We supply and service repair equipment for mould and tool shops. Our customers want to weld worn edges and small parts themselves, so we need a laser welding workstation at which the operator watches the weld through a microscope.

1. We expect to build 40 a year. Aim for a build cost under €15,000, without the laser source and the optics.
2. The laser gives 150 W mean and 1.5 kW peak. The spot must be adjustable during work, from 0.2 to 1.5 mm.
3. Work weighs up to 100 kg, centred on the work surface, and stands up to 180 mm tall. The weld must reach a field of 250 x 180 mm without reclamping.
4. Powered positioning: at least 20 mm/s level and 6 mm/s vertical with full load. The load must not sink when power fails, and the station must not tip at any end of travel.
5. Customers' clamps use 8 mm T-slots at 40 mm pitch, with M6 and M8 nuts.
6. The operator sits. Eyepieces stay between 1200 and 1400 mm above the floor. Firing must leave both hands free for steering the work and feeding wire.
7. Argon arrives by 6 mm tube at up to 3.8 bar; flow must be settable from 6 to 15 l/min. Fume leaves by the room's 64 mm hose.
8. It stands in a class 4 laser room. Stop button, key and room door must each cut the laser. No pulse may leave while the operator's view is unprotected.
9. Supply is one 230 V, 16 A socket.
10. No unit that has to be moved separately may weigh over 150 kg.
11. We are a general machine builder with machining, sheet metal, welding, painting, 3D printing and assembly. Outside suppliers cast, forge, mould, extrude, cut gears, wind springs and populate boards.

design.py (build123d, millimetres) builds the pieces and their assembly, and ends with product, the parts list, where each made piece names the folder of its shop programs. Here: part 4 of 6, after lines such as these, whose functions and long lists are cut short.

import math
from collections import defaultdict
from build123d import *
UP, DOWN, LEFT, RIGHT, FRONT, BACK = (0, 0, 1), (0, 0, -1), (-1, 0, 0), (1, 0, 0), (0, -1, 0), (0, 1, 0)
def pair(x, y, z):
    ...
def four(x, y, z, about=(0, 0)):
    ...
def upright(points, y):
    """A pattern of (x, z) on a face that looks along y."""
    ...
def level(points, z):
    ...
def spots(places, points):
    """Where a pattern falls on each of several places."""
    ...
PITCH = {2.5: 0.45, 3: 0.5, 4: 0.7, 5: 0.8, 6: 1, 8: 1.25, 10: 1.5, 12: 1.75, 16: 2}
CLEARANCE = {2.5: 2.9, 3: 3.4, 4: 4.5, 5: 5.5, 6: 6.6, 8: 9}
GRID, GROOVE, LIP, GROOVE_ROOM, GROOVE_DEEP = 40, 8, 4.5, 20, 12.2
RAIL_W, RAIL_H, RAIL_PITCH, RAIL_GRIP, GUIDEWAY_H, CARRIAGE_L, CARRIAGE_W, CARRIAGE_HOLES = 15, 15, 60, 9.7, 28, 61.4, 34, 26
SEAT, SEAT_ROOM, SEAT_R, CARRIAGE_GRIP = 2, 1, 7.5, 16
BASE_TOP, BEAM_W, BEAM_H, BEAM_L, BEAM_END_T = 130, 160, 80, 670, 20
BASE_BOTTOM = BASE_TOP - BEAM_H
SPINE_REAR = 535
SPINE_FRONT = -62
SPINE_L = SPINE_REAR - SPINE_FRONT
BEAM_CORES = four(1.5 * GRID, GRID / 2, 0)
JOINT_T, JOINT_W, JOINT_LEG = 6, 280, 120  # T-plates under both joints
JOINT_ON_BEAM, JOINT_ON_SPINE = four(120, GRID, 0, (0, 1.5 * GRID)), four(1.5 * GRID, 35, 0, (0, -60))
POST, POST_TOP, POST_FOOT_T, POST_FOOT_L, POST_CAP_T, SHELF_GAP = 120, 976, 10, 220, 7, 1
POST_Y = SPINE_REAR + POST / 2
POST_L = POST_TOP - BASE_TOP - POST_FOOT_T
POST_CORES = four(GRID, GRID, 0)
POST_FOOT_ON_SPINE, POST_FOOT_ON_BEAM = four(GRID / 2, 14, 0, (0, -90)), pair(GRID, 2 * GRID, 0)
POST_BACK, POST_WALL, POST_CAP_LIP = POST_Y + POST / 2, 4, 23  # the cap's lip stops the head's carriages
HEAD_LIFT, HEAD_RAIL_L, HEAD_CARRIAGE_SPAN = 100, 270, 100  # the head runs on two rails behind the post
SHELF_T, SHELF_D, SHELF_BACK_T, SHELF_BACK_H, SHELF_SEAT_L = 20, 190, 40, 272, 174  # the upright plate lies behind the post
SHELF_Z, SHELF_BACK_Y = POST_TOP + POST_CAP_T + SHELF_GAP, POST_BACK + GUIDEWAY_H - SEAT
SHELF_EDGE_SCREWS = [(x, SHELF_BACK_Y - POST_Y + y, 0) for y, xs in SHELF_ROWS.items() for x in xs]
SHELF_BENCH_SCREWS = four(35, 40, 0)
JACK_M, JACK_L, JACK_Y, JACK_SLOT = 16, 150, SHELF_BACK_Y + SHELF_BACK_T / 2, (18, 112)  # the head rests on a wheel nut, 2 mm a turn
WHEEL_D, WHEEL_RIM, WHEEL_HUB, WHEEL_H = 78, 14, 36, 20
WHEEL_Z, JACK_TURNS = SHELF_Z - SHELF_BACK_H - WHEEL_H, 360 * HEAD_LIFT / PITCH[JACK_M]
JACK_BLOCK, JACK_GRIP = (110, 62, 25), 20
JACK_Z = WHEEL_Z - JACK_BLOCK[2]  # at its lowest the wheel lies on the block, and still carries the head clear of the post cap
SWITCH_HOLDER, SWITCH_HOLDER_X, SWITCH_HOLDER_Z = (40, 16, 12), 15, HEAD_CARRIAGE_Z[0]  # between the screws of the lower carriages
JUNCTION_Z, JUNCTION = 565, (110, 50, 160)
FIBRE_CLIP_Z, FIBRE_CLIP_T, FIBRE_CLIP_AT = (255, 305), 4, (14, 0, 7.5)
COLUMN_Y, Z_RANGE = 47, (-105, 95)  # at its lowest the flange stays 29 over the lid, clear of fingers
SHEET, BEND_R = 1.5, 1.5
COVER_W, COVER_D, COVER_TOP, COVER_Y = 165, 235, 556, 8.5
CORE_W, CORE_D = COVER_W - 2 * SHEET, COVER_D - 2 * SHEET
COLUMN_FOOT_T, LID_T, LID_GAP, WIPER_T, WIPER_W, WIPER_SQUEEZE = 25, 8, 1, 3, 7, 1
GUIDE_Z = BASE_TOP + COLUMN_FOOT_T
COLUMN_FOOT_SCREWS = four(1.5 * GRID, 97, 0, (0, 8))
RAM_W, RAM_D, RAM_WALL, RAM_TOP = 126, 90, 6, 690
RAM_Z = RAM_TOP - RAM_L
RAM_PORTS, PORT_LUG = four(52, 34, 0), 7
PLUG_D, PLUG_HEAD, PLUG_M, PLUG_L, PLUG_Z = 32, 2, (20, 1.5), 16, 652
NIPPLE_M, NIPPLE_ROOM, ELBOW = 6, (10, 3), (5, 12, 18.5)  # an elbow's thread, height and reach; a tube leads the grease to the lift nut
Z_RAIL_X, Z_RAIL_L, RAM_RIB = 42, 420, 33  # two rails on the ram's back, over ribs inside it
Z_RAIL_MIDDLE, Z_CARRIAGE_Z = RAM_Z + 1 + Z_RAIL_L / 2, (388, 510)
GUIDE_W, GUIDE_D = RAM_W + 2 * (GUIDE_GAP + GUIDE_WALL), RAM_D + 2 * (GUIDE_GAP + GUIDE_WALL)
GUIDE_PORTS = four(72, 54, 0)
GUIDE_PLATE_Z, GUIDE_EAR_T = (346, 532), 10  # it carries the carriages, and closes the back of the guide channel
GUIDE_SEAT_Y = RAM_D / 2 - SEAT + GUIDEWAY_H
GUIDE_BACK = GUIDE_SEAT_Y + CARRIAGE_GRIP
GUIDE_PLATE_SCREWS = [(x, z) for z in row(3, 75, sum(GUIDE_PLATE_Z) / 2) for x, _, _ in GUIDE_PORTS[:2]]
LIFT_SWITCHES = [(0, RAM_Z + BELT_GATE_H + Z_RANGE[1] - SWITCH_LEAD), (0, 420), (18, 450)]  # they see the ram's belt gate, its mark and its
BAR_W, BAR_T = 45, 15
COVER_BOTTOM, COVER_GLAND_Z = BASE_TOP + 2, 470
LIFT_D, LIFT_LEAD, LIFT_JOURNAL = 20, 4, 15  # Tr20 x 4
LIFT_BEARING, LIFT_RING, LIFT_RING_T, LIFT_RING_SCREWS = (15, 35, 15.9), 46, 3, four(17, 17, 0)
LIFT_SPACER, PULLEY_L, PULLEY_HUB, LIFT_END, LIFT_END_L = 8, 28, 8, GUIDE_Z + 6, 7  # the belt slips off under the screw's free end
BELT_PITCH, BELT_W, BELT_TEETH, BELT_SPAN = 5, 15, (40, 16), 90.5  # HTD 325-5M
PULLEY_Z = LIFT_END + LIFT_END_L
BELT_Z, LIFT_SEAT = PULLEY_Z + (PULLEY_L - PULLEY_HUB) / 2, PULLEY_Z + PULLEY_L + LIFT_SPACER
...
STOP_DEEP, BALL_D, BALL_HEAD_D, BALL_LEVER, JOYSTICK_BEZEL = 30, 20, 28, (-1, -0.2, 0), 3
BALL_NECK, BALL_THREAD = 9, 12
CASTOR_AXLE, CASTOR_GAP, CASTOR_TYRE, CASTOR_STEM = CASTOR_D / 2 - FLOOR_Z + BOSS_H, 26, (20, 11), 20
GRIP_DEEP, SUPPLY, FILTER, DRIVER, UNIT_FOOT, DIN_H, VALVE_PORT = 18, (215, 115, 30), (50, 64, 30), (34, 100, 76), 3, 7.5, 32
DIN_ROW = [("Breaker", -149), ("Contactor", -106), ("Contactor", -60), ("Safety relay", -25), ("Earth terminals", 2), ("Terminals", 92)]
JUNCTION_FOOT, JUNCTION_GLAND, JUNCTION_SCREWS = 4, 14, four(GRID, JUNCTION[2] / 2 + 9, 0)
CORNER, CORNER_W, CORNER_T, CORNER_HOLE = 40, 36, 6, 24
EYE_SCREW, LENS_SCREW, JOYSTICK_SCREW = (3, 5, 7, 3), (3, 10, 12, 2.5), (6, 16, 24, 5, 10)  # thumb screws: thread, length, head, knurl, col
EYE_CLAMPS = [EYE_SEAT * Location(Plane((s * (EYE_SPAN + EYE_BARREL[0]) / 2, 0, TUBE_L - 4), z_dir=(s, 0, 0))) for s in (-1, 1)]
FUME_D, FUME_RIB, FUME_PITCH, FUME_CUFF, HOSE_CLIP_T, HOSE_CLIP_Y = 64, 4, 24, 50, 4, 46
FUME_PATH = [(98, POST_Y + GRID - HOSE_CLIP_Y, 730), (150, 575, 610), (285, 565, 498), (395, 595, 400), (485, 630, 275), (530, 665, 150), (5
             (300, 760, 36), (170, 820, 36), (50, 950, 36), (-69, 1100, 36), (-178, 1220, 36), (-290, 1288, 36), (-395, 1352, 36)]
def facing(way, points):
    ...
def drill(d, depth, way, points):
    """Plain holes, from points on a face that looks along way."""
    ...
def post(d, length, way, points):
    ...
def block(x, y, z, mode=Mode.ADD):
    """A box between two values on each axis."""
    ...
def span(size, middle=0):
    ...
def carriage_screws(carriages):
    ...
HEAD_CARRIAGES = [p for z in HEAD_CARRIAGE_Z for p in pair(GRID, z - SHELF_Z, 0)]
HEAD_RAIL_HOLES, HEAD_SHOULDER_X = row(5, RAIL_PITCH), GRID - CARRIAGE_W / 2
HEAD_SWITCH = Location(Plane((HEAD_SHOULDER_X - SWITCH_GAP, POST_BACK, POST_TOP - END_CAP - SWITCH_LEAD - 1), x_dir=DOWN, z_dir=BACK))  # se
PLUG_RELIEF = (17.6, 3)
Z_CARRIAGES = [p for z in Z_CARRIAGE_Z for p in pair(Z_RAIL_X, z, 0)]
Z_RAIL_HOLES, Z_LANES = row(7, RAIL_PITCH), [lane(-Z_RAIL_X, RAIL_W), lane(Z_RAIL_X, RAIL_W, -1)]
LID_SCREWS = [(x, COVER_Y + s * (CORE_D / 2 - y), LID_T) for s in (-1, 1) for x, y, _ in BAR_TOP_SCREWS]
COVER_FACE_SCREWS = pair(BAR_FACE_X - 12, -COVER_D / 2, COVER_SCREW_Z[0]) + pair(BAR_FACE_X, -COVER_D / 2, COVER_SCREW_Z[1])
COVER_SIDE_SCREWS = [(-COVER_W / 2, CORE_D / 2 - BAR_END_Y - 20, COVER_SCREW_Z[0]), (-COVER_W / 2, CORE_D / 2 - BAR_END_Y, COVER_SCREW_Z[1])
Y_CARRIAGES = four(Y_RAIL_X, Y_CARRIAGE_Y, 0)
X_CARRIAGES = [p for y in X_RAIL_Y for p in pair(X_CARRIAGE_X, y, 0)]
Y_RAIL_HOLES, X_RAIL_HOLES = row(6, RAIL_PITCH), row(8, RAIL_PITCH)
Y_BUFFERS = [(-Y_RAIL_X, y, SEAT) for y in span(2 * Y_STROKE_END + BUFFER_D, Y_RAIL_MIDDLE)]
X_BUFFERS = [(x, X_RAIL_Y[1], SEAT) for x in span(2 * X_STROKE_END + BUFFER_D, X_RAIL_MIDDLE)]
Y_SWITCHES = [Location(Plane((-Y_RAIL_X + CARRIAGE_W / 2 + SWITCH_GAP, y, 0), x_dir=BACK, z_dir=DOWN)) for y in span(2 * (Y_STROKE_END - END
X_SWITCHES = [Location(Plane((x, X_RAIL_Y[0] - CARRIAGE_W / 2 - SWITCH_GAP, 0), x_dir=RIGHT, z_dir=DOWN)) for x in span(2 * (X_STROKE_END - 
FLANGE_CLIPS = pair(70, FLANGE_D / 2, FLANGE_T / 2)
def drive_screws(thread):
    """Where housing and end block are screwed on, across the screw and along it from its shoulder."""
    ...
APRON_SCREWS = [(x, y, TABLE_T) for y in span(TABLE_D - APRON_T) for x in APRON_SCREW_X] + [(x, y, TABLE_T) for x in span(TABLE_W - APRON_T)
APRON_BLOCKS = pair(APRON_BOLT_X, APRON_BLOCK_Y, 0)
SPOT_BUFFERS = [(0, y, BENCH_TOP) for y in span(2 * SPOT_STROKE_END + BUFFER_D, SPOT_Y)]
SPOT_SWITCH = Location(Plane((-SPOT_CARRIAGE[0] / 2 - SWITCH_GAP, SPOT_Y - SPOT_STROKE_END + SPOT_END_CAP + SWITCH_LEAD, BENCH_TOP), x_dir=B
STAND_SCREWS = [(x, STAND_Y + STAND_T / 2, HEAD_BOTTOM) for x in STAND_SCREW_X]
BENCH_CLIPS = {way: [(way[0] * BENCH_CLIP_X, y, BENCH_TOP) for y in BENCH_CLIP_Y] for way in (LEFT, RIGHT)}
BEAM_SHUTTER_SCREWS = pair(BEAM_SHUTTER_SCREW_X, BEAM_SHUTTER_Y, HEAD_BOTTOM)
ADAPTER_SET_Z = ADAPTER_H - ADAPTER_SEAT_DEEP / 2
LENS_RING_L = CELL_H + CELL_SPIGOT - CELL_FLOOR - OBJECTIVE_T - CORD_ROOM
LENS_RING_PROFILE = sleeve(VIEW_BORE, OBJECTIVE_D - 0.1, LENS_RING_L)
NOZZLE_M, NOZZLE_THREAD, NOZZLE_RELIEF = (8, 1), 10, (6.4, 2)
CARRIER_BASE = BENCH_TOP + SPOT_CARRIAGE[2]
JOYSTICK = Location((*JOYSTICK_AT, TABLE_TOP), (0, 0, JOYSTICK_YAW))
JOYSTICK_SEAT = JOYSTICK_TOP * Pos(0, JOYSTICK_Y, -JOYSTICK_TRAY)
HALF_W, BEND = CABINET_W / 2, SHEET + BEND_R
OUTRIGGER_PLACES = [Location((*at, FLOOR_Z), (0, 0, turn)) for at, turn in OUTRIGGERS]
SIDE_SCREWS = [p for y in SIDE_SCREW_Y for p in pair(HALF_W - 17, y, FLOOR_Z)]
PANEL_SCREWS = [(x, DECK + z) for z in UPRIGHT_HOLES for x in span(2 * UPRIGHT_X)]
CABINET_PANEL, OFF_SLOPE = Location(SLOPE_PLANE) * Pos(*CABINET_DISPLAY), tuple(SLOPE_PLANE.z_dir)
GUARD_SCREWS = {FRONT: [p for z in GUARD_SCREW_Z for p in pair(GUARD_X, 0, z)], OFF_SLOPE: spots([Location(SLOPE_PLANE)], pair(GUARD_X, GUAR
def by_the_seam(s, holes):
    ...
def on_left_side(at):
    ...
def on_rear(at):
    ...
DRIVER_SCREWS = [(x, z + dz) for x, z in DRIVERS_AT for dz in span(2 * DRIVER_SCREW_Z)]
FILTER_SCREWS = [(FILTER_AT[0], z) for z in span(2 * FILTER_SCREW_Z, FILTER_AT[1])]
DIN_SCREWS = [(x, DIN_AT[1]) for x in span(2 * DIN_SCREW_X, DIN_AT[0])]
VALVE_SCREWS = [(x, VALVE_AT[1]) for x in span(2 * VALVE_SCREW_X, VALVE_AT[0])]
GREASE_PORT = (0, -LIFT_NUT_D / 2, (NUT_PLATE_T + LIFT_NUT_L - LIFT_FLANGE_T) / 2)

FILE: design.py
def make_fume_hose():
    line = Edge.make_spline(FUME_PATH, tangents=[DOWN, (Vector(FUME_PATH[-1]) - FUME_PATH[-2]).normalized()], scale=False)
    count, side = 2 * round(line.length / FUME_PITCH), Vector(FRONT)
    ribs = [Plane(Vector(FUME_PATH[0]) + Vector(0, 0, FUME_CUFF), x_dir=side, z_dir=DOWN)]
    for k in range(count + 1):
        way = line % (k / count)
        side = (side - way * side.dot(way)).normalized()
        ribs.append(Plane(line @ (k / count), x_dir=side, z_dir=way))
    with BuildPart() as hose:
        add(Solid.make_loft([Wire.make_circle(FUME_D / 2 - FUME_RIB * (k > 0 and k % 2 == 0), rib) for k, rib in enumerate(ribs)], ruled=True))
        add(Solid.make_loft([Wire.make_circle(FUME_D / 2 - FUME_RIB - 2, rib) for rib in ribs[:1] + ribs[1::2]], ruled=True), mode=Mode.SUBTRACT)
    return hose.part


def make_hose_clip():
    reach = FUME_PATH[0][0] - POST / 2
    with BuildPart() as clip:
        block(span(20), (-10, 56), (0, HOSE_CLIP_T))
        post(FUME_D + 2 * (reach - FUME_D / 2 - 1), 20, RIGHT, [(-10, HOSE_CLIP_Y, reach)])
        drill(FUME_D, 20, RIGHT, [(10, HOSE_CLIP_Y, reach)])
        drill(CLEARANCE[6], HOSE_CLIP_T, DOWN, [(0, 0, 0)])
    return clip.part


# ---------------------------------------------------------------- where each copy goes, and in which order
PLACES, BODIES, JOINS, GROUPS, PIECES = defaultdict(list), defaultdict(list), [], [], {}
STANDARDS = {"Cap": "ISO4762", "Button": "ISO7380", "Countersunk": "ISO10642", "Set": "ISO4026"}


def numbers(vector):
    return [round(v, 4) for v in vector]


class Fitter:
    """Takes down the steps of one assembly. Places and ways are given in its frame."""

    def __init__(self, frame=Location(), body="frame", steps=None, name=None):
        self.frame, self.body, self.steps, self.name = frame, body, [] if steps is None else steps, name

    def at(self, place=Location(), body=None):
        return Fitter(self.frame * Location(place), body or self.body, self.steps, self.name)

    def aside(self, name, place=Location(), body=None):
        return Fitter(self.frame * Location(place), body or self.body, name=name)

    def point(self, *p):
        return numbers((self.frame * Pos(*p)).position)

    def way(self, way):
        return numbers((self.frame * Pos(way)).position - self.frame.position)

    def copy(self, name, place=Location(), body=None):
        PLACES[name].append(self.frame * Location(place))
        BODIES[body or self.body].append(f"{name}-{len(PLACES[name])}")
        return BODIES[body or self.body][-1]

    def step(self, copies, way=UP, travel=60, path=None, **how):
        move = how or ({"path": [self.way(leg) for leg in path]} if path else {"from": self.way(way), "travel": travel})
        self.steps.append({"put": copies, **move})
        return copies

    def put(self, name, places=(Location(),), way=UP, travel=60, **how):
        return self.step([self.copy(name, place) for place in places], way, travel, **how)

    def unit(self, parts, place=Location(), way=UP, travel=60):
        """The parts of one bought unit, each with the body that carries it."""
        return self.step([self.copy(name, place, body) for name, body in parts.items()], way, travel)

    def fit(self, group, way=UP, travel=60, path=None):
        GROUPS.append({"group": group.name, "steps": group.steps})
        self.step(["@" + group.name], way, travel, path)

    def seated(self, name, way, points, travel=40):
        return self.put(name, facing(way, points), way, travel)

    def screws(self, kind, m, length, way, points, sunk=0, reach=20):
        name = f"{kind} screw M{m}x{length}"
        PIECES[name] = {"bought": f"{STANDARDS[kind]} M{m}x{length}", "finish": "stainless steel"}
        return self.seated(name, way, [Vector(p) - Vector(way) * sunk for p in points], length + sunk + reach)

    def slot_nuts(self, m, way, points, along, travel):
        return self.put(f"Slot nut M{m}", [Plane(Vector(p) - Vector(way) * LIP, x_dir=along, z_dir=way) for p in points], along, travel)

    def gland(self, m, way, point, wall, kind="Gland"):
        self.seated(f"{kind} M{m}", way, [point])
        self.seated(f"Lock nut M{m}", -Vector(way), [Vector(point) - Vector(way) * wall], 20)

    def earth(self, sheet, own=None):
        stud = self.at(earth_stud(*(own or EARTHS[sheet])))
        join("weld", f"{sheet}-1", *stud.put("Weld stud"))
        stud.earth_tag(WELD_STUD[3])

    def earth_tag(self, z):
        self.put("Earth tag", [(0, 0, z)], travel=20)
        self.put("Nylon insert nut M4", [(0, 0, z + EARTH_TAG_T)], travel=20)


def join(how, first, *others):
    JOINS.extend([first, other, how] for other in others)


def placed(name, piece):
    return [place * piece for place in PLACES[name]]


def standing(origin, way):
    """A frame whose y points up and whose z looks along way."""
    return Location(Plane(origin, x_dir=Vector(UP).cross(Vector(way)), z_dir=way))


def earth_stud(point, way):
    return Location(Plane(point, x_dir=Vector(BACK).cross(Vector(way)), z_dir=way)) if way[2] else standing(point, way)


def fit_base(shop):
    middle = BASE_BOTTOM + BEAM_H / 2
    joints = {"rear": Pos(0, SPINE_REAR, BASE_BOTTOM), "front": Pos(0, SPINE_FRONT, BASE_BOTTOM) * Rot(0, 0, 180)}
    post_foot = Pos(0, POST_Y, BASE_TOP)
    shop.put("Spine", [standing((0, SPINE_REAR, middle), FRONT)])
    shop.slot_nuts(8, DOWN, spots(joints.values(), JOINT_ON_SPINE), FRONT, SPINE_L + 30)
    shop.slot_nuts(8, UP, spots([post_foot], POST_FOOT_ON_SPINE) + spots([Pos(0, COLUMN_Y, BASE_TOP)], COLUMN_FOOT_SCREWS), FRONT, SPINE_L + 30)
    for name, joint in joints.items():
        beam = shop.aside(f"{name} beam", joint)
        beam.put("Cross beam", [standing((-BEAM_L / 2, BEAM_W / 2, BEAM_H / 2), RIGHT)])
        beam.slot_nuts(8, DOWN, JOINT_ON_BEAM, RIGHT, BEAM_L)
        if name == "rear":
            beam.slot_nuts(8, UP, spots([joint.inverse() * post_foot], POST_FOOT_ON_BEAM + pair(POST / 2 + CORNER_HOLE, -GRID, 0)), RIGHT, BEAM_L)
        for s, way in ((-1, LEFT), (1, RIGHT)):
            end = beam.at(standing((s * BEAM_L / 2, BEAM_W / 2, BEAM_H / 2), way))
            end.put("Beam end")
            end.screws("Cap", 8, 25, UP, level(BEAM_CORES, BEAM_END_T), 9)
        feet = pair((BEAM_L + BEAM_END_T) / 2, BEAM_W / 2, 0)
        beam.seated("Nut M10", DOWN, feet)
        beam.put("Levelling foot", level(feet, -BASE_BOTTOM), DOWN)
        shop.fit(beam, shop.at(joint).way(BACK))
        shop.at(joint).put("Joint plate", way=DOWN, travel=40)
        shop.at(joint).screws("Cap", 8, 16, DOWN, level(JOINT_ON_BEAM + JOINT_ON_SPINE, -JOINT_T), reach=10)


def carriage_places(carriages, along, seat_z):
    return [Plane((x, y, seat_z + GUIDEWAY_H), x_dir=along, z_dir=DOWN) for x, y, _ in carriages]


def screw_carriages(line, carriages, seat_z):
    line.screws("Cap", 4, 20, DOWN, level(carriage_screws(carriages), seat_z - CARRIAGE_GRIP), reach=30)


def fit_carriages(line, carriages, along, seat_z):
    """They are pushed against their shoulders while the screws are tightened."""
    line.put("Carriage", carriage_places(carriages, along, seat_z))
    screw_carriages(line, carriages, seat_z)


def fit_rails(line, name, way, middles, along, holes, length=16):
    """The rail with a shoulder is tightened first; the other follows it, screw by screw, behind a gauge plate on two carriages."""
    places = [Location(Plane(p, x_dir=along, z_dir=way)) for p in middles]
    line.put(name, places, way)
    line.screws("Cap", 4, length, way, spots(places, [(x, 0, RAIL_GRIP) for x in holes]))


GREASE_PLUG = standing((0, -RAM_D / 2, PLUG_Z), FRONT)


def fit_ram(ram):
    ram.put("Ram", [(0, 0, RAM_Z)])
    fit_rails(ram, "Z rail", BACK, pair(Z_RAIL_X, RAM_D / 2 - SEAT, Z_RAIL_MIDDLE), UP, Z_RAIL_HOLES)
    plug = ram.at(GREASE_PLUG)
    plug.put("Grease plug")
    plug.seated("Lock nut M20", DOWN, [(0, 0, -RAM_WALL)], 20)
    plug.put("Grease nipple", [(0, 0, -NIPPLE_ROOM[1])])
    plug.put("Grease elbow", [Plane((0, 0, -PLUG_L), x_dir=FRONT, z_dir=DOWN)], DOWN, 10)


def fit_column(shop):
    column = shop.aside("column", Pos(0, COLUMN_Y))
    column.put("Column foot", [(0, 0, BASE_TOP)])
    spindle = column.aside("lift spindle")
    turning, hub = spindle.at(body="lift screw"), PULLEY_Z + PULLEY_L
    spindle.put("Bearing bridge", [(0, 0, GUIDE_Z)])
    spindle.unit({"Lift bearing outer": "frame", "Lift bearing inner": "lift screw"}, (0, 0, LIFT_SEAT))
    spindle.put("Bearing ring", [(0, 0, LIFT_SHOULDER)])
    spindle.screws("Button", 4, 12, UP, level(LIFT_RING_SCREWS, LIFT_SHOULDER + LIFT_RING_T))
    turning.put("Lift screw", travel=80)
    turning.put("Lift spacer", [(0, 0, hub)], DOWN)
    turning.put("Key", [LIFT_KEY_PLACE], BACK)
    turning.put("Screw pulley", [Plane((0, 0, hub), x_dir=BACK, z_dir=DOWN)], DOWN)
    turning.screws("Set", 5, 10, BACK, [(0, LIFT_JOURNAL / 2 + 2 + 10, hub - PULLEY_HUB / 2)])
    turning.seated("Lift lock nut", DOWN, [(0, 0, PULLEY_Z)])
    column.fit(spindle)
    column.screws("Cap", 6, 30, DOWN, level(STOOL_SCREWS, BASE_TOP), 8)

    drive = column.aside("lift motor", Pos(0, BELT_SPAN, GUIDE_Z))
    drive.put("Motor bridge")
    shaft, hub = drive.aside("pulley shaft", Rot(0, 0, 90), "lift rotor"), PULLEY_SHAFT_Z - GUIDE_Z
    shaft.put("Pulley shaft", [(0, 0, hub)])
    for k in range(2):
        outer, inner = shaft.unit({"Floating bearing outer": "frame", "Floating bearing inner": "lift rotor"}, (0, 0, TOWER_SEAT + k * FLOATING_BEARING[2]))
        join("press", "Pulley shaft-1", inner)
        join("glue", "Motor bridge-1", outer)  # anaerobic retaining compound
    drive.fit(shaft, UP, TOWER_H)
    turning = drive.at(Rot(0, 0, 90), "lift rotor")
    turning.put("Motor pulley", [(0, 0, hub)], DOWN)
    turning.screws("Set", 4, 5, RIGHT, [(NEMA_SHAFT[0] / 2 - NEMA_FLAT + 5, 0, hub + PULLEY_HUB / 2)])
    coupling = turning.put("Lift coupling", [(0, 0, LIFT_COUPLING_Z)])
    _, rotor = drive.unit({"Lift motor": "frame", "Lift rotor": "lift rotor"}, Plane((0, 0, TOWER_H), x_dir=BACK, z_dir=DOWN))  # its socket looks left
    join("clamp", *coupling, "Pulley shaft-1", rotor)
    drive.screws("Cap", 5, 12, UP, level(NEMA_SCREWS, TOWER_H + NEMA_FLANGE), reach=LIFT_MOTOR_L)
    column.fit(drive)
    column.put("Belt", [(0, 0, BELT_Z)], in_place="wound")  # endless: with the bridge slid in, it goes under both shafts' ends and over the flanges
    column.seated("Washer M8", UP, pair(BRIDGE_SCREW_X, BELT_SPAN, GUIDE_Z + BRIDGE_H))
    column.screws("Cap", 8, 55, UP, pair(BRIDGE_SCREW_X, BELT_SPAN, GUIDE_Z + BRIDGE_H + 1.6))

    nut = column.aside("lift nut", Pos(0, 0, RAM_Z + NUT_PLATE_UP), "ram")
    nut.put("Nut plate")
    nut.put("Lift nut", way=DOWN)
    nut.screws("Cap", 6, 25, DOWN, level(LIFT_NUT_SCREWS, -LIFT_FLANGE_T))
    nut.put("Grease elbow", [Plane(GREASE_PORT, x_dir=UP, z_dir=FRONT)], FRONT, 20)
    column.fit(nut, UP, 150)
    column.at(body="lift screw").put("Stop collar", [(0, 0, LIFT_TOP)])
    column.at(body="lift screw").screws("Cap", 8, 25, UP, [(0, 0, LIFT_TOP + COLLAR_T)])
    ram = column.aside("ram", body="ram")
    fit_ram(ram)
    column.fit(ram, UP, 240)
    for s, way in ((-1, LEFT), (1, RIGHT)):
        column.at(body="ram").screws("Countersunk", 6, 20, way, [(s * RAM_W / 2, y, RAM_Z + NUT_PLATE_UP + NUT_PLATE_T / 2) for y in span(2 * NUT_PLATE_SCREW_Y)])

    column.put("Guide channel", [(0, 0, GUIDE_Z)], FRONT, GUIDE_D + 40)
    guide = column.aside("guide plate")
    guide.put("Guide plate")
    fit_carriages(guide.at(standing((0, GUIDE_SEAT_Y, 0), FRONT)), Z_CARRIAGES, BACK, 0)
    guide.seated("Lift switch", BACK, upright(LIFT_SWITCHES, RAM_D / 2 + SWITCH_GAP), 60)
    guide.seated("Lock nut M8", BACK, upright(LIFT_SWITCHES, GUIDE_BACK))
    column.fit(guide, UP, RAM_TOP - GUIDE_PLATE_Z[0] + 10)
    column.screws("Cap", 6, 20, BACK, upright(GUIDE_PLATE_SCREWS, GUIDE_BACK))
    column.screws("Cap", 6, 30, DOWN, level(GUIDE_PORTS, BASE_TOP), 8)  # last, with the ram run down, so that the guide lines up with the screw
    shop.fit(column)

    column = shop.at(Pos(0, COLUMN_Y))
    column.screws("Cap", 8, 20, UP, level(COLUMN_FOOT_SCREWS, GUIDE_Z), 15)
    lid, halves = column.aside("column lid"), [Pos(0, COVER_Y) * Rot(0, 0, turn) for turn in (0, 180)]
    lid.put("Column lid", [(0, 0, COVER_TOP - LID_T)])
    join("glue", "Column lid-1", *lid.put("Wiper", [(0, 0, COVER_TOP - LID_T)], DOWN))
    lid.put("Cover bar", [half * Pos(0, -CORE_D / 2, COVER_TOP - LID_T - BAR_T) for half in halves], DOWN)
    lid.screws("Countersunk", 5, 20, UP, level(LID_SCREWS, COVER_TOP))
    column.fit(lid, UP, 180)
    column.screws("Button", 6, 20, UP, level(GUIDE_PORTS, COVER_TOP))
    column.at(halves[0]).put("Column front cover", way=FRONT, travel=COVER_D + 10)
    rear = column.aside("column rear cover", halves[1])
    rear.put("Column rear cover")
    rear.gland(20, FRONT, (0, -COVER_D / 2, COVER_GLAND_Z), SHEET)
    column.fit(rear, BACK, COVER_D + 10)
    for half in halves:
        column.at(half).screws("Button", 5, 10, FRONT, COVER_FACE_SCREWS)
        column.at(half).screws("Button", 5, 10, LEFT, COVER_SIDE_SCREWS)


def fit_drive(group, thread, nut_at, screw_body, nut_body):
    """Ball screw, bearings and motor of a slide; z runs along the screw from its shoulder."""
    turning, nut, width = group.at(body=screw_body), group.at(Pos(0, 0, nut_at), nut_body), FIXED_BEARING[2]
    group.put("Motor housing")
    for k in (2, 1):
        group.unit({"Fixed bearing outer": group.body, "Fixed bearing inner": screw_body}, (0, 0, -k * width))
    group.put("Bearing cover")
    group.screws("Cap", 4, 12, UP, level(BEARING_COVER_SCREWS, BEARING_COVER_T))
    axis = group.name[0]
    group.step([turning.copy(f"{axis} ball screw"), nut.copy(f"{axis} ball nut")], UP, 70)
    turning.put("Bearing spacer", [(0, 0, -2 * width - SPACER_L)], DOWN)
    turning.seated("Shaft nut", DOWN, [(0, 0, -2 * width - SPACER_L)], 60)
    coupling = turning.put("Coupling", [(0, 0, -JOURNAL_L - 1 - COUPLING[1])], DOWN)
    _, rotor = group.unit({"Slide motor": group.body, "Slide rotor": screw_body}, (0, 0, -HOUSING_L), DOWN)
    join("clamp", *coupling, f"{axis} ball screw-1", rotor)
    group.screws("Cap", 5, 16, DOWN, level(NEMA_SCREWS, -HOUSING_L - NEMA_FLANGE), reach=MOTOR_L)
    nut.put("Nut block", travel=thread - nut_at + 20)
    nut.screws("Cap", 5, 20, DOWN, level(NUT_SCREWS, -NUT_FLANGE_T))
    group.unit({"Floating bearing outer": group.body, "Floating bearing inner": screw_body}, (0, 0, thread))
    turning.put("Circlip", [(0, 0, thread + FLOATING_BEARING[2])], in_place="opened")
    group.put("End block", [(0, 0, thread)])


def screw_drive_on(line, thread):
    """Each end is tightened with the slide run up to it, so that the screw lines up with the rails."""
    line.screws("Cap", 5, 40, FRONT, upright(drive_screws(thread), SCREW_DROP - BLOCK_GRIP), reach=30)


def screw_nut_block(line, nut_at):
    line.screws("Cap", 5, 40, BACK, upright(four(*NUT_BLOCK_SCREWS, 0, (0, nut_at + NUT_BLOCK_L / 2)), BLOCK_GRIP - NUT_BLOCK_H / 2), reach=35)


def fit_limits(line, buffers, switches):
    line.seated("Buffer", DOWN, buffers, 15)
    line.put("Limit switch", switches, DOWN, 10)
    line.screws("Cap", 3, 20, DOWN, spots(switches, level(SWITCH_SCREWS, SWITCH_H)), reach=0)


def fit_clips(line, way, along, points):
    places = [Location(Plane(p, x_dir=along, z_dir=way)) for p in points]
    line.put("Cable clip", places, way, 20)
    line.screws("Cap", 4, 10, way, spots(places, [(0, 0, CLIP_T)]))


Y_DRIVE, Y_NUT_AT = standing((0, TABLE_Y + Y_SHOULDER, Y_SCREW_Z), FRONT), TABLE_Y + Y_SHOULDER - COLUMN_Y - NUT_BLOCK_L / 2
X_DRIVE, X_NUT_AT = standing((TABLE_X + X_SHOULDER, TABLE_Y + X_SCREW_Y, TABLE_Z - SCREW_DROP), RIGHT), X_NUT_X - TABLE_X - X_SHOULDER - NUT_BLOCK_L / 2
TABLE = Pos(TABLE_X, TABLE_Y, TABLE_Z)


def fit_cross_slide(shop):
    flange = shop.aside("flange", Pos(0, COLUMN_Y, RAM_TOP), "ram")
    flange.put("Ram flange")
    fit_carriages(flange, Y_CARRIAGES, BACK, FLANGE_T - SEAT)
    fit_clips(flange, BACK, DOWN, FLANGE_CLIPS)
    shop.fit(flange)
    shop.at(flange.frame, "ram").screws("Cap", 8, 40, UP, level(RAM_PORTS, FLANGE_T), 12)

    saddle = shop.aside("saddle", Pos(0, TABLE_Y, SADDLE_Z), "saddle")
    saddle.put("Saddle")
    fit_carriages(saddle, X_CARRIAGES, RIGHT, SADDLE_T - SEAT)
    fit_rails(saddle, "Y rail", DOWN, pair(Y_RAIL_X, Y_RAIL_MIDDLE, SEAT), BACK, Y_RAIL_HOLES)
    fit_limits(saddle, Y_BUFFERS[1:], Y_SWITCHES)
    drive = shop.aside("Y drive", Y_DRIVE, "saddle")
    fit_drive(drive, Y_THREAD, Y_NUT_AT, "y screw", "ram")
    saddle.fit(drive, DOWN, 80)
    screw_drive_on(Fitter(Y_DRIVE, "saddle", saddle.steps), Y_THREAD)
    shop.fit(saddle, BACK, 240)
    screw_nut_block(shop.at(Y_DRIVE, "ram"), Y_NUT_AT)
    shop.at(saddle.frame, "saddle").seated("Buffer", DOWN, Y_BUFFERS[:1])

    drive = shop.aside("X drive", X_DRIVE, "table")
    fit_drive(drive, X_THREAD, X_NUT_AT, "x screw", "saddle")
    shop.fit(drive)
    screw_nut_block(shop.at(X_DRIVE, "saddle"), X_NUT_AT)
    table = shop.aside("table", TABLE, "table")
    table.put("Table")
    fit_rails(table, "X rail", DOWN, [(X_RAIL_MIDDLE, y, SEAT) for y in X_RAIL_Y], RIGHT, X_RAIL_HOLES)
    shop.fit(table, LEFT, TABLE_W)
    screw_drive_on(shop.at(X_DRIVE, "table"), X_THREAD)
    table = shop.at(TABLE, "table")
    fit_limits(table, X_BUFFERS, X_SWITCHES)
    fit_clips(table, DOWN, RIGHT, TABLE_CLIPS)
    table.put("Apron block", APRON_BLOCKS, DOWN)
    table.screws("Cap", 5, 55, DOWN, spots(map(Pos, APRON_BLOCKS), pair(APRON_BLOCK_SCREW_X, 0, -APRON_BLOCK[2])))
    table.put("Front apron", [(0, (APRON_T - TABLE_D) / 2, 0)], FRONT)
    table.put("Rear apron", [(0, (TABLE_D - APRON_T) / 2, 0)], BACK)
    table.put("Side apron", [Pos(x, 0) * Rot(0, 0, 90) for x in span(TABLE_W - APRON_T)], DOWN, 80)
    table.screws("Cap", 4, 25, UP, APRON_SCREWS, 5)
    table.screws("Cap", 6, 16, FRONT, pair(APRON_BOLT_X, -TABLE_D / 2, -APRON_BOLT_DOWN), 6.5)
    table.slot_nuts(6, UP, [(FENCE_X, y, TABLE_T) for y in FENCE_SCREW_Y], RIGHT, 80)
    table.put("Fence", [standing((FENCE_X, TABLE_D / 2, TABLE_T + FENCE / 2), FRONT)])
    table.screws("Cap", 6, 40, UP, [(FENCE_X, y, TABLE_T + FENCE_GRIP) for y in FENCE_SCREW_Y])


BRACKET, JUNCTION_PLACE = standing((0, SHELF_BACK_Y, SHELF_Z), BACK), standing((0, POST_BACK, JUNCTION_Z), BACK)
BRACKET_SEAT, JACK_SCREWS = standing((0, SHELF_BACK_Y + SEAT, SHELF_Z), FRONT), pair(GRID, POST_BACK, JACK_Z + JACK_BLOCK[2] / 2)
HEAD_RAILS = pair(GRID, POST_BACK, POST_TOP - HEAD_RAIL_L / 2)
FIBRE_CLIPS = [Location(Plane((GRID, POST_BACK, z), x_dir=RIGHT, z_dir=BACK)) for z in FIBRE_CLIP_Z]
HOSE_CLIP = Location(Plane((POST / 2, POST_Y + GRID, FUME_PATH[0][2] + FUME_CUFF / 2), x_dir=DOWN, z_dir=RIGHT)) * Rot(0, 0, 180)


def fit_post(shop):
    post_ = shop.aside("post")
    post_.put("Post", [(0, POST_Y, BASE_TOP + POST_FOOT_T)])
    post_.slot_nuts(6, BACK, spots([JUNCTION_PLACE], JUNCTION_SCREWS) + [clip.position for clip in FIBRE_CLIPS], UP, POST_L)
    post_.slot_nuts(8, BACK, JACK_SCREWS, UP, POST_L)
    post_.slot_nuts(4, BACK, [(x, y, z + dz) for x, y, z in HEAD_RAILS for dz in HEAD_RAIL_HOLES], UP, POST_L)
    post_.slot_nuts(6, RIGHT, [HOSE_CLIP.position], UP, POST_L)
    for s, way in ((-1, LEFT), (1, RIGHT)):
        post_.slot_nuts(8, way, [(s * POST / 2, POST_Y - GRID, BASE_TOP + CORNER_HOLE)], UP, POST_L)
    fit_rails(post_, "Head rail", BACK, HEAD_RAILS, UP, HEAD_RAIL_HOLES, 20)
    post_.at(BRACKET_SEAT, "head").put("Carriage", carriage_places(HEAD_CARRIAGES, BACK, 0), BACK, HEAD_RAIL_L + 10)
    post_.put("Limit switch", [HEAD_SWITCH], BACK)
    post_.at(HEAD_SWITCH).screws("Cap", 3, 20, UP, level(SWITCH_SCREWS, SWITCH_H))
    foot = post_.at(Pos(0, POST_Y, BASE_TOP))
    foot.put("Post foot", way=DOWN)
    foot.screws("Countersunk", 8, 30, DOWN, POST_CORES)
    post_.put("Post cap", [(0, POST_Y, POST_TOP)])
    post_.at(Pos(0, POST_Y)).screws("Countersunk", 8, 30, UP, level(POST_CORES, POST_TOP + POST_CAP_T))
    shop.fit(post_)
    shop.at(foot.frame).screws("Cap", 8, 20, UP, level(POST_FOOT_ON_SPINE + POST_FOOT_ON_BEAM, POST_FOOT_T))
    for s, turn in ((-1, 180), (1, 0)):
        corner = shop.at(Location((s * POST / 2, POST_Y - GRID, BASE_TOP), (0, 0, turn)))
        corner.put("Corner bracket")
        corner.screws("Cap", 8, 16, RIGHT, [(CORNER_T, 0, CORNER_HOLE)])
        corner.screws("Cap", 8, 16, UP, [(CORNER_HOLE, 0, CORNER_T)])
    shop.put("Fibre clip", FIBRE_CLIPS, BACK)
    shop.screws("Cap", 6, 14, BACK, spots(FIBRE_CLIPS, [(0, 0, FIBRE_CLIP_T)]))
    shop.put("Junction box", [JUNCTION_PLACE], BACK)
    shop.at(JUNCTION_PLACE).screws("Cap", 6, 14, UP, level(JUNCTION_SCREWS, JUNCTION_FOOT))
    jack = shop.aside("jack")
    jack.put("Jack block", [(0, POST_BACK, JACK_Z)])
    jack.seated("Jack bolt", DOWN, [(0, JACK_Y, JACK_Z)], JACK_L + 10)
    jack.at(body="jack").put("Jack wheel", [(0, JACK_Y, WHEEL_Z)], UP, JACK_L)
    shop.fit(jack, BACK)
    shop.screws("Cap", 8, 30, BACK, [(x, y + JACK_GRIP, z) for x, y, z in JACK_SCREWS], reach=45)
    join("clamp", *shop.put("Fume hose", way=BACK, travel=150), *shop.put("Hose clip", [HOSE_CLIP]))
    shop.at(HOSE_CLIP).screws("Cap", 6, 14, UP, [(0, 0, HOSE_CLIP_T)])


HEAD = Pos(0, 0, BEAM_Z)
HEAD_FRONT, HEAD_REAR, LENS_STAND = standing((0, BENCH_FRONT, 0), FRONT), standing((0, BENCH_REAR, 0), BACK), standing((0, STAND_Y + STAND_T, 0), FRONT)
HOSE_TIP = Vector(HOSE_PATH[-1]) + Vector(NOZZLE_AIM).normalized() * HOSE_END

def fit_spot_adjuster(head):
    rail = head.at(Plane((0, SPOT_Y, BENCH_TOP), x_dir=BACK, z_dir=UP))
    rail.put("Spot rail")
    rail.screws("Cap", 3, 10, UP, [(x, 0, SPOT_RAIL[4]) for x in SPOT_RAIL_HOLES])
    rail.at(body="lens").put("Spot carriage", way=LEFT)
    head.seated("Buffer", UP, SPOT_BUFFERS)
    head.put("Limit switch", [SPOT_SWITCH])
    head.at(SPOT_SWITCH).screws("Cap", 3, 20, UP, level(SWITCH_SCREWS, SWITCH_H))
    carrier = head.at(standing((0, SPOT_Y, 0), FRONT), "lens")
    carrier.put("Lens carrier", way=BACK)
    carrier.screws("Cap", 3, 8, BACK, upright(SPOT_CARRIAGE_HOLES, CARRIER_BASE + CARRIER_FOOT_T), reach=60)
    join("glue", "Lens carrier-1", *carrier.put("Positive lens", [(0, 0, CARRIER_T / 2 - LENS_T - 1)]))
    nut = carrier.at(Pos(*SPOT_MOTOR, CARRIER_T / 2))
    nut.put("Spot nut")
    nut.screws("Cap", 3, 10, UP, pair(SPOT_NUT_SCREWS, 0, 3))
    stand = head.aside("lens stand", LENS_STAND)
    stand.put("Lens stand")
    join("glue", "Lens stand-1", *stand.put("Negative lens", [(0, 0, STAND_T - LENS_T - 1)]))
    stand.unit({"Spot motor": "head", "Spot screw": "spot screw"}, (*SPOT_MOTOR, 0), DOWN, 110)
    stand.screws("Cap", 2.5, 14, UP, level(SPOT_MOTOR_SCREWS, STAND_T))
    head.fit(stand, BACK, 100)
    head.put("Beam shutter", [(0, BEAM_SHUTTER_Y, 0)])
    head.screws("Cap", 5, 25, DOWN, STAND_SCREWS + BEAM_SHUTTER_SCREWS, 6)


def fit_nose(nose):
    nose.put("Nose")
    nose.seated("Gas fitting", BACK, [(0, NOSE_REAR, GAS_Z)])
    mount, floor = nose.aside("mirror mount"), standing((0, NOSE_FRONT + MIRROR_SEAT_DEEP, 0), FRONT)
    mount.put("Mirror block")
    slope = Plane((0, FOCUS_Y - MIRROR[2] * math.sqrt(2), 0), x_dir=RIGHT, z_dir=(0, 1, -1))
    join("glue", "Mirror block-1", *mount.put("Mirror", [slope], slope.z_dir))
    mount.seated("Mirror spring", FRONT, upright(MIRROR_SCREWS, MIRROR_BLOCK_Y))
    mount.at(floor).put("Mirror plate")
    mount.at(floor).screws("Cap", 3, 20, UP, level(MIRROR_SCREWS, MIRROR_PLATE_T))
    nose.fit(mount, FRONT, 80)
    nose.at(floor).screws("Cap", 3, 12, UP, level(MIRROR_PLATE_SCREWS, MIRROR_PLATE_T))
    cover = nose.at(standing((0, NOSE_FRONT, 0), FRONT))
    cover.put("Nose cover")
    cover.screws("Countersunk", 4, 12, UP, level(NOSE_COVER_SCREWS, NOSE_COVER_T))

    cell, bottom = nose.aside("objective", Pos(0, FOCUS_Y, -NOSE_FLAT)), nose.at(Pos(0, FOCUS_Y, -NOSE_FLAT))
    cell.put("Objective cell")
    cell.put("Objective", [(0, 0, CELL_FLOOR - CELL_H)])
    cell.put("O-ring 36x2", [(0, 0, CELL_SPIGOT - LENS_RING_L - CORD_ROOM / 2)])
    cell.put("Lens ring", [(0, 0, CELL_SPIGOT - LENS_RING_L)])
    nose.fit(cell, DOWN)
    bottom.screws("Cap", 3, 25, DOWN, level(CELL_SCREWS, -CELL_H), 6)
    bottom.seated("Lens screw", RIGHT, [(LENS_RING_PROFILE[2][0] + LENS_SCREW[1], 0, CELL_CLAMP_Z)])
    ring = bottom.aside("glass ring", Pos(0, 0, -CELL_H))
    ring.put("Glass ring")
    ring.put("O-ring 40x2", [(0, 0, -FILTER_T - CORD_ROOM / 2)])
    ring.put("Spatter glass", [(0, 0, -FILTER_T)])
    bottom.fit(ring, DOWN, 20)

    top = nose.at(Pos(0, FOCUS_Y, NOSE_FLAT))
    top.put("O-ring 38x3", [(0, 0, -SHUTTER_T - 2 * FILTER_T - STACK_ROOM / 2)])
    top.put("Infrared filter", [(0, 0, -SHUTTER_T - 2 * FILTER_T)])
    top.put("Ultraviolet filter", [(0, 0, -SHUTTER_T - FILTER_T)])
    top.put("View shutter", [(0, 0, -SHUTTER_T)])
    top.put("Scope adapter")
    top.screws("Cap", 4, 12, UP, level(ADAPTER_SCREWS, ADAPTER_H), 6)
    scope = top.at(Pos(0, 0, ADAPTER_H))
    eyes = [EYE_SEAT * Pos(x, 0) for x in span(EYE_SPAN)]
    scope.step([scope.copy("Binocular"), *(scope.copy("Tube ring", eye) for eye in eyes), *(scope.copy("Eyepiece", eye * Pos(0, 0, TUBE_L)) for eye in eyes),
                *(scope.copy("Eyepiece screw", clamp * Pos(0, 0, EYE_SCREW[1])) for clamp in EYE_CLAMPS)])
    top.screws("Set", 4, 12, FRONT, [(0, 0.1 - ADAPTER_SEAT / 2 - 12, ADAPTER_SET_Z)])


def fit_head(shop):
    head = shop.aside("head", HEAD, "head")
    head.put("Bench")
    fit_spot_adjuster(head)
    for way, points in BENCH_CLIPS.items():
        fit_clips(head, UP, way, points)
    nose = head.aside("nose")
    fit_nose(nose)
    nose.put("Front plate", [HEAD_FRONT], BACK)
    nose.at(HEAD_FRONT).screws("Cap", 5, 25, DOWN, NOSE_SCREWS)
    join("glue", "Front plate-1", *nose.seated("Beam tube", BACK, [(0, NOSE_REAR + SPIGOT_L, 0)]))
    head.fit(nose, FRONT, BEAM_TUBE_L + 10)
    head.at(HEAD_FRONT).screws("Cap", 6, 25, UP, level(BENCH_END_SCREWS, FRONT_PLATE_T), 7)
    head.seated("Tie rod", BACK, upright(RODS, BENCH_FRONT))
    head.at(HEAD_FRONT).screws("Cap", 4, 20, UP, level(RODS, FRONT_PLATE_T), 5, 150)
    head.put("Head cover", way=BACK, travel=BENCH_REAR - BENCH_FRONT + 10)
    for s, way in ((-1, LEFT), (1, RIGHT)):
        head.screws("Button", 4, 10, way, [(s * HEAD_SKIRT, y, HEAD_BOTTOM + BENCH_T / 2) for y in SKIRT_SCREW_Y])
    rear = head.at(HEAD_REAR)
    rear.put("Rear plate")
    rear.screws("Cap", 6, 25, UP, level(BENCH_END_SCREWS, REAR_PLATE_T), 3)
    rear.screws("Cap", 4, 20, UP, level(RODS, REAR_PLATE_T), 1)
    rear.put("Collimator", [(0, 0, REAR_PLATE_T)], UP, 90)
    rear.screws("Cap", 4, 16, UP, level(COLLIMATOR_SCREWS, REAR_PLATE_T + 8))
    rear.seated("Gland M16", UP, level(HEAD_GLANDS, REAR_PLATE_T))
    head.put("Left lamp", way=LEFT, travel=30)
    head.put("Right lamp", way=RIGHT, travel=30)
    head.put("Gas hose", way=DOWN, travel=30)
    head.seated("Gas nozzle", NOZZLE_AIM, [HOSE_TIP])

    bracket = shop.aside("bracket", body="head")
    bracket.put("Bracket back", [BRACKET])
    bracket.put("Bracket shelf", [(0, POST_Y, SHELF_Z)])
    bracket.at(Pos(0, POST_Y)).screws("Cap", 8, 25, UP, level(SHELF_EDGE_SCREWS, SHELF_Z + SHELF_T), 9)
    (_, deep, high), back = SWITCH_HOLDER, SHELF_BACK_Y + SHELF_BACK_T
    bracket.put("Switch holder", [(0, back, SWITCH_HOLDER_Z - high / 2)], BACK)
    bracket.screws("Cap", 4, 25, BACK, pair(SWITCH_HOLDER_X, back + deep, SWITCH_HOLDER_Z))
    bracket.seated("Lift switch", UP, [(0, back + deep / 2, WHEEL_Z + WHEEL_RIM + SWITCH_GAP)], 60)  # sees that the head lies on its wheel
    bracket.seated("Lock nut M8", UP, [(0, back + deep / 2, SWITCH_HOLDER_Z + high / 2)])
    head.fit(bracket, DOWN)
    head.at(Pos(0, POST_Y, SHELF_Z - BEAM_Z)).screws("Cap", 6, 25, DOWN, SHELF_BENCH_SCREWS, 7)
    shop.fit(head, UP, SHELF_BACK_H + 20)
    screw_carriages(shop.at(BRACKET_SEAT, "head"), HEAD_CARRIAGES, 0)


def fit_panel(line, outer):
    """Display and panel board behind a window; z = 0 is the panel's face."""
    line.put(f"{outer} display", [(0, 0, -DISPLAY_DEEP)], DOWN)
    line.seated("Hexagon standoff", DOWN, level(DISPLAY_SCREWS, -DISPLAY_DEEP - BOARD_T))
    back = -DISPLAY_DEEP - BOARD_T - BOARD_GAP
    line.put("Panel board", [Plane((0, 0, back), x_dir=RIGHT, z_dir=DOWN)], DOWN)
    line.screws("Cap", 3, 6, DOWN, level(DISPLAY_SCREWS, back - BOARD_T))


BALL = Location(PENDANT_BALL) * Rot(0, 0, PENDANT_YAW)
PENDANT = BALL * Rot(PENDANT_TILT, 0, 0) * Pos(PENDANT_STUD).inverse()


def fit_controls(shop):
    table, (x, y, _) = shop.at(body="table"), PENDANT_BALL
    table.slot_nuts(8, UP, [(x, y, TABLE_TOP)], LEFT, 80)
    table.seated("Stud M8x50", UP, [(x, y, TABLE_TOP + PENDANT_FOOT_H + BALL_THREAD - 1)])
    table.put("Pendant foot", [(x, y, TABLE_TOP)])
    pendant = shop.aside("pendant", PENDANT, "pendant")
    pendant.put("Pendant front")
    pendant.put("Pendant lug", way=DOWN)
    pendant.screws("Countersunk", 4, 16, UP, PENDANT_LUG_SCREWS)
    pendant.unit({"Pendant film": None, "Pendant keys": None})
    join("glue", "Pendant front-1", "Pendant film-1")
    pendant.unit({"Stop button": None, "Stop head": None}, (*STOP_AT, 0))
    pendant.seated("Lock nut M16", DOWN, [(*STOP_AT, -3)])
    fit_panel(pendant.at(Pos(*PENDANT_DISPLAY)), "Pendant")
    shell = pendant.aside("pendant shell")
    shell.put("Pendant shell")
    for at in PENDANT_GLANDS.values():
        shell.gland(12, DOWN, (*at, -PENDANT_DEEP), PENDANT_WALL)
    shell.seated("Nut M3", DOWN, level(PENDANT_SCREWS, -PENDANT_T - PENDANT_BOSS))
    pendant.fit(shell, DOWN)
    pendant.screws("Countersunk", 3, 20, UP, PENDANT_SCREWS)
    head = Fitter(body="table", steps=pendant.steps)
    head.step([head.copy("Ball head", BALL), pendant.copy("Ball stud", Plane(PENDANT_STUD, z_dir=BACK))], pendant.way(FRONT))
    shop.fit(pendant)

    box = shop.aside("joystick", JOYSTICK, "table")
    box.put("Joystick case")
    join("snap", "Joystick case-1", *box.seated("Cord grip", BACK, [(0, JOYSTICK_BOX[1] - 4, JOYSTICK_CABLE_Z)]))
    stick, lid = box.at(JOYSTICK_SEAT), box.at(Pos(0, JOYSTICK_SEAT.position.Y, JOYSTICK_LID_UP))
    stick.put("Joystick")
    stick.seated("Tapping screw", UP, level(JOYSTICK_SCREWS, JOYSTICK_BEZEL))
    lid.put("Joystick lid", way=DOWN)
    lid.seated("Tapping screw", DOWN, level(JOYSTICK_LID_SCREWS, -JOYSTICK_LID_T))
    table.slot_nuts(6, UP, [(*JOYSTICK_CLAMP, TABLE_TOP)], LEFT, 220)
    shop.fit(box)
    table.put("Joystick screw", [(*JOYSTICK_CLAMP, TABLE_TOP + JOYSTICK_SOLE)], path=[(0, 0, JOYSTICK_SCREW[1] + 1), (80, 0, 0)])
    shop.put("Pedal", [PEDAL_AT], FRONT)


CABINET, MOUNTING_PLATE = Location(CABINET_AT, (0, 0, CABINET_YAW)), standing((0, PLATE_Y, 0), FRONT)


def fit_frame(cabinet):
    floor, top = cabinet.put("Cabinet floor"), CABINET_TOP - SHEET - TUBE / 2
    right = cabinet.put("Upright", [(UPRIGHT_X, y, DECK) for y in UPRIGHT_Y])
    left = cabinet.put("Upright", [Pos(-UPRIGHT_X, y, DECK + UPRIGHT_L) * Rot(0, 180, 0) for y in UPRIGHT_Y])
    join("weld", *floor, *left, *right)
    for rail, ends in zip(cabinet.put("Top rail", [standing((x, UPRIGHT_Y[1] - TUBE / 2, top), FRONT) for x in span(2 * UPRIGHT_X)]), (left, right)):
        join("weld", rail, *ends)
    for rail, ends in zip(cabinet.put("Cross rail", [standing((-CROSS_RAIL_L / 2, y, top), RIGHT) for y in UPRIGHT_Y]), zip(left, right)):
        join("weld", rail, *ends)
    cabinet.earth("Cabinet floor")
    cabinet.earth("Cabinet floor", MAINS_EARTH)
    for place, turn in zip(OUTRIGGER_PLACES, CASTOR_TURNS):
        cabinet.at(place).put("Outrigger", way=DOWN)
        cabinet.at(place).screws("Cap", 6, 16, DOWN, [(x, 0, -ARM_GRIP) for x in ARM_SCREWS], reach=35)
        castor = cabinet.at(Location(place.position + Vector(0, 0, -BOSS_H), (0, 0, turn)))
        axle = Location(Plane((CASTOR_TRAIL, 0, CASTOR_AXLE), z_dir=BACK))
        tyres = [axle * Pos(0, 0, z) for z in (CASTOR_GAP / 2, -CASTOR_GAP / 2 - CASTOR_TYRE[0])]
        castor.step([castor.copy("Castor"), castor.copy("Castor wheels", axle), *(castor.copy("Castor tyre", tyre) for tyre in tyres)], DOWN, 30)


def fit_electrics(plate):
    plate.put("Mounting plate")
    control, earth = plate.at(Pos(*CONTROL_AT)), plate.at(Pos(*EARTH_AT))
    join("press", "Mounting plate-1", *plate.seated("Clinch nut M4", DOWN, level(DRIVER_SCREWS + FILTER_SCREWS + DIN_SCREWS, -PLATE_T)), *earth.put("Clinch stud", [(0, 0, -PLATE_T)], DOWN))
    join("snap", "Mounting plate-1", *plate.put("Window grommet", level(PLATE_WINDOWS, 0), travel=20))
    join("press", "Mounting plate-1", *control.put("Clinch standoff", level(CONTROL_SCREWS, -PLATE_T), DOWN))
    control.put("Control board", [(0, 0, BOARD_GAP - PLATE_T)])
    control.screws("Cap", 3, 6, UP, level(CONTROL_SCREWS, BOARD_GAP - PLATE_T + BOARD_T))
    plate.put("Power supply", [(*SUPPLY_AT, 0)])
    plate.screws("Button", 4, 6, DOWN, spots([Pos(*SUPPLY_AT, -PLATE_T)], SUPPLY_SCREWS))
    plate.put("Argon valve", [(*VALVE_AT, 0)])
    plate.screws("Button", 4, 8, DOWN, level(VALVE_SCREWS, -PLATE_T))
    plate.put("Mains filter", [(*FILTER_AT, 0)])
    plate.put("Stepper driver", level(DRIVERS_AT, 0))
    plate.screws("Button", 4, 8, UP, level(DRIVER_SCREWS + FILTER_SCREWS, UNIT_FOOT), reach=80)
    plate.put("DIN rail", [(*DIN_AT, 0)])
    plate.screws("Button", 4, 6, UP, level(DIN_SCREWS, 1))
    for name, x in DIN_ROW:
        join("snap", "DIN rail-1", *plate.put(name, [(x, DIN_AT[1], 0)]))
    earth.earth_tag(0)


def fit_side(cabinet, name, s, way):
    side = cabinet.aside(name.lower())
    sheet = side.put(name)
    points = [p for p in SIDE_SCREWS if p[0] * s > 0]
    join("press", *sheet, *side.seated("Clinch nut M5", UP, level(points, DECK + SHEET)))
    side.earth(name)
    join("snap", *sheet, *side.put("Grip", [standing((s * HALF_W, *GRIP_AT), way)], way))
    if way == LEFT:
        fan, key = side.at(on_left_side(FAN_AT)), side.at(on_left_side(KEY_SWITCH_AT))
        behind = -SHEET - MAT_FRAME_T
        join("press", *sheet, *fan.seated("Fan stud", DOWN, FAN_SCREWS), *fan.seated("Clinch nut M4", DOWN, level(FAN_GUARD_SCREWS, -SHEET)))
        fan.put("Mat frame", [(0, 0, behind)], DOWN)
        fan.put("Fan", [(0, 0, behind - FAN_T)], DOWN)
        fan.seated("Nylon insert nut M4", DOWN, level(FAN_SCREWS, behind - FAN_T))
        fan.put("Fan mat", [(0, 0, behind + MAT_RIB)])
        fan.put("Fan guard")
        fan.screws("Button", 4, 8, UP, level(FAN_GUARD_SCREWS, SHEET))
        key.put("Key switch")
        key.seated("Lock nut M22", DOWN, [(0, 0, -SHEET)], 60)
    cabinet.fit(side, way, 70)
    cabinet.screws("Button", 5, 12, DOWN, points)
    cabinet.screws("Button", 4, 8, way, by_the_seam(s, SIDE_HOLES))


def fit_cabinet(shop):
    cabinet = shop.aside("cabinet", CABINET)
    fit_frame(cabinet)
    plate = cabinet.aside("mounting plate", MOUNTING_PLATE)
    fit_electrics(plate)
    cabinet.fit(plate, path=[(0, 200, 0), (CABINET_W + 20, 0, 0)])
    cabinet.screws("Button", 4, 8, BACK, upright(PANEL_SCREWS, PLATE_Y + PLATE_T))
    cabinet.put("Laser", [(*LASER_AT, DECK)], BACK, LASER[1] + 30)
    cabinet.screws("Cap", 6, 16, DOWN, level(LASER_SCREWS, FLOOR_Z))
    fit_side(cabinet, "Cabinet left side", -1, LEFT)
    fit_side(cabinet, "Cabinet right side", 1, RIGHT)

    front = cabinet.aside("cabinet front")
    panel = front.at(CABINET_PANEL)
    join("press", *front.put("Cabinet front"), *panel.put("Clinch standoff", facing(DOWN, DISPLAY_SCREWS)))
    front.earth("Cabinet front")
    panel.unit({"Cabinet film": None, "Cabinet keys": None})
    join("glue", "Cabinet front-1", "Cabinet film-1")
    fit_panel(panel, "Cabinet")
    for way, points in GUARD_SCREWS.items():
        front.seated("Guard spacer", way, points)
    front.put("Guard bar", pair(GUARD_X, GUARD_Y, 0), FRONT)
    for way, points in GUARD_SCREWS.items():
        inward = -Vector(way)
        front.seated("Washer M5", inward, [Vector(p) + inward * SHEET for p in points])
        front.screws("Cap", 5, 25, inward, [Vector(p) + inward * (SHEET + 1) for p in points])
    for at in GRILLES_AT:
        join("snap", "Cabinet front-1", front.unit({"Grille": None, "Grille mat": None}, standing((HALF_W, *at), RIGHT), RIGHT)[0])
    cabinet.fit(front, path=[(0, 0, GUARD_DEEP + 2), (0, -250, 0)])
    for s, way in ((-1, LEFT), (1, RIGHT)):
        cabinet.screws("Button", 4, 8, way, by_the_seam(s, CHEEK_HOLES))
    hood = cabinet.aside("cabinet hood")
    hood.put("Cabinet hood")
    hood.earth("Cabinet hood")
    cabinet.fit(hood, UP, CABINET_TOP - SEAM_Z + 10)
    cabinet.screws("Button", 4, 8, UP, [p for y in HOOD_SCREW_Y for p in pair(UPRIGHT_X, y, CABINET_TOP)])
    rear = cabinet.aside("cabinet rear")
    rear.put("Cabinet rear")
    rear.earth("Cabinet rear")
    join("glue", "Cabinet rear-1", *rear.put("Air duct", [standing((VENTS[0], CABINET_D - SHEET, VENTS[1]), FRONT)], FRONT))
    for name, (x, z) in REAR_GLANDS.items():
        if name != "argon out":  # the relief valve stands there
            rear.gland(GLAND_SIZES[name], BACK, (x, CABINET_D, z), SHEET, "Split gland" if name == "fibre" else "Gland")
    rear.seated("Main switch", BACK, upright([MAIN_SWITCH_AT], CABINET_D), 70)
    rear.seated("Lock nut M22", FRONT, upright([MAIN_SWITCH_AT], CABINET_D - SHEET), 60)
    for name, at in SOCKETS.items():
        rear.seated(name, BACK, upright([at], CABINET_D))
        rear.seated("Lock nut M16", FRONT, upright([at], CABINET_D - SHEET))
    trunk, meter = rear.at(on_rear(TRUNK_AT)), rear.at(on_rear(METER_AT))
    trunk.unit({"Trunk socket": None, "Trunk plug": None})
    trunk.screws("Button", 4, 12, UP, level(TRUNK_SCREWS, UNIT_FOOT))
    trunk.seated("Nylon insert nut M4", DOWN, level(TRUNK_SCREWS, -SHEET))
    meter.put("Flow meter")
    meter.seated("Lock nut M12", DOWN, level(METER_PORTS, -SHEET))
    relief = rear.at(on_rear(REAR_GLANDS["argon out"]))
    relief.put("Relief valve")
    relief.seated("Lock nut M12", DOWN, [(0, 0, -SHEET)])
    cabinet.fit(rear, BACK, 70)
    cabinet.screws("Button", 4, 8, BACK, upright(PANEL_SCREWS, CABINET_D))
    shop.fit(cabinet, LEFT, 300)
    shop.at(CABINET).put("Mains plug", [standing((*MAINS_PLUG_AT, MAINS_PLUG[0] / 2), RIGHT)])


shop = Fitter()
fit_base(shop)
fit_column(shop)
fit_cross_slide(shop)
fit_post(shop)
fit_head(shop)
fit_controls(shop)
fit_cabinet(shop)


# ---------------------------------------------------------------- parts list
AL, EXTRUDED, STEEL, SHEET_STEEL, STAINLESS = "aluminium 6061-T6", "aluminium 6063-T6", "mild steel S235", "steel DC01", "stainless steel 304"
BLUE, BEIGE, WHITE = "#1216a0 paint", "#d8cdbb paint", "#ece8e0 paint"


def made(material, finish, *names, **more):
    for name in names:
        PIECES[name] = {"folder": name.lower().replace(" ", "_"), "material": material, "finish": finish, **more}


def bought(name, sold_as, grams, material, finish, *threads, **more):
    PIECES[name] = {"bought": sold_as, "grams": grams, "material": material, "finish": finish, **({"threads": list(threads)} if threads else {}), **more}


def male(d, pitch, a, b):
    a, b = [numbers(p) if isinstance(p, (tuple, Vector)) else [0, 0, p] for p in (a, b)]
    return {"male": True, "d": d, "pitch": pitch, "from": a, "to": b}


def female(d, pitch, a, b):
    return {**male(d, pitch, a, b), "male": False}


def tapped(m, points, z):
    return [female(m, PITCH[m], p, (*p[:2], z)) for p in points]


made(EXTRUDED, "aluminium", "Spine", "Cross beam", "Post", "Ram", "Fence", "Guide channel")
made(EXTRUDED, "black anodised aluminium", "Beam tube")
made(AL, "aluminium", "Guide plate", threads=[female(8, 1, (x, GUIDE_BACK, z), (x, GUIDE_SEAT_Y - SEAT, z)) for x, z in LIFT_SWITCHES])
made(AL, "aluminium", "Switch holder", threads=[female(8, 1, (0, SWITCH_HOLDER[1] / 2, SWITCH_HOLDER[2]), (0, SWITCH_HOLDER[1] / 2, 0))])
made(AL, "aluminium", "Grease plug", threads=[male(*PLUG_M, -PLUG_HEAD - PLUG_RELIEF[1], -PLUG_L), female(NIPPLE_M, 1, -NIPPLE_ROOM[1], -PLUG_L)])
made(AL, "aluminium", "Objective cell", threads=[male(*CELL_M, CELL_THREAD_L - CELL_H, -CELL_H)])
made(AL, "aluminium", "Glass ring", threads=[female(*CELL_M, GLASS_RING_THREAD, GLASS_RING_RELIEF[1])])
made("brass C360", "brass", "Jack wheel", threads=[female(JACK_M, PITCH[JACK_M], 0, WHEEL_H)])
made(AL, "aluminium", "Beam end", threads=[female(10, 1.5, (0, -BEAM_H / 2, BEAM_END_T / 2), (0, 30 - BEAM_H / 2, BEAM_END_T / 2))])
made(AL, "aluminium", "Post foot", "Post cap", "Bracket shelf", "Bracket back", "Jack block", "Column foot", "Bearing bridge", "Motor bridge", "Nut plate", "Column lid", "Cover bar", "Ram flange",
     "Saddle", "Motor housing", "Bearing cover", "End block", "Nut block", "Table", "Front apron", "Rear apron", "Side apron", "Apron block",
     "Bench", "Front plate", "Rear plate", "Nose", "Nose cover", "Scope adapter", "Pendant foot", "Pendant lug")
made(AL, "black anodised aluminium", "Lens ring", "Mirror plate", "Mirror block", "Lens stand", "Lens carrier")
made(AL, WHITE, "Outrigger")
made(AL, BEIGE, "Pendant front")
made("aluminium 5052-H32", "#15130f paint", "Head cover")
made(STEEL, "zinc steel", "Joint plate", "Bearing ring", "Joystick lid")
made(STEEL, BEIGE, "Cabinet floor", "Upright", "Top rail", "Cross rail")
made("steel C45", "blackened steel", "Lift spacer", "Stop collar", "Bearing spacer")
made(SHEET_STEEL, BEIGE, "Cabinet hood", "Cabinet left side", "Cabinet right side", "Cabinet rear")
made(SHEET_STEEL, BLUE, "Cabinet front")
made("galvanised steel DX51D", "zinc steel", "Mounting plate")
made(STAINLESS, "polished stainless steel", "Column front cover", "Column rear cover", "Guard bar", "Guard spacer", "Fan guard")
made(STAINLESS, "stainless steel", "Tie rod", "Mirror spring")
made("brass C360", "brass", "Gas nozzle", threads=[male(*NOZZLE_M, -NOZZLE_RELIEF[1], -NOZZLE_THREAD)])
made("felt", "grey felt", "Wiper")
made("PA12", "#1c1c1e plastic", "Pendant shell")
made("PA12", "#e9e0d2 plastic", "Joystick case")
made("FR4", "green plastic", "Control board", "Panel board")
made("steel C45", "blackened steel", "Pulley shaft")
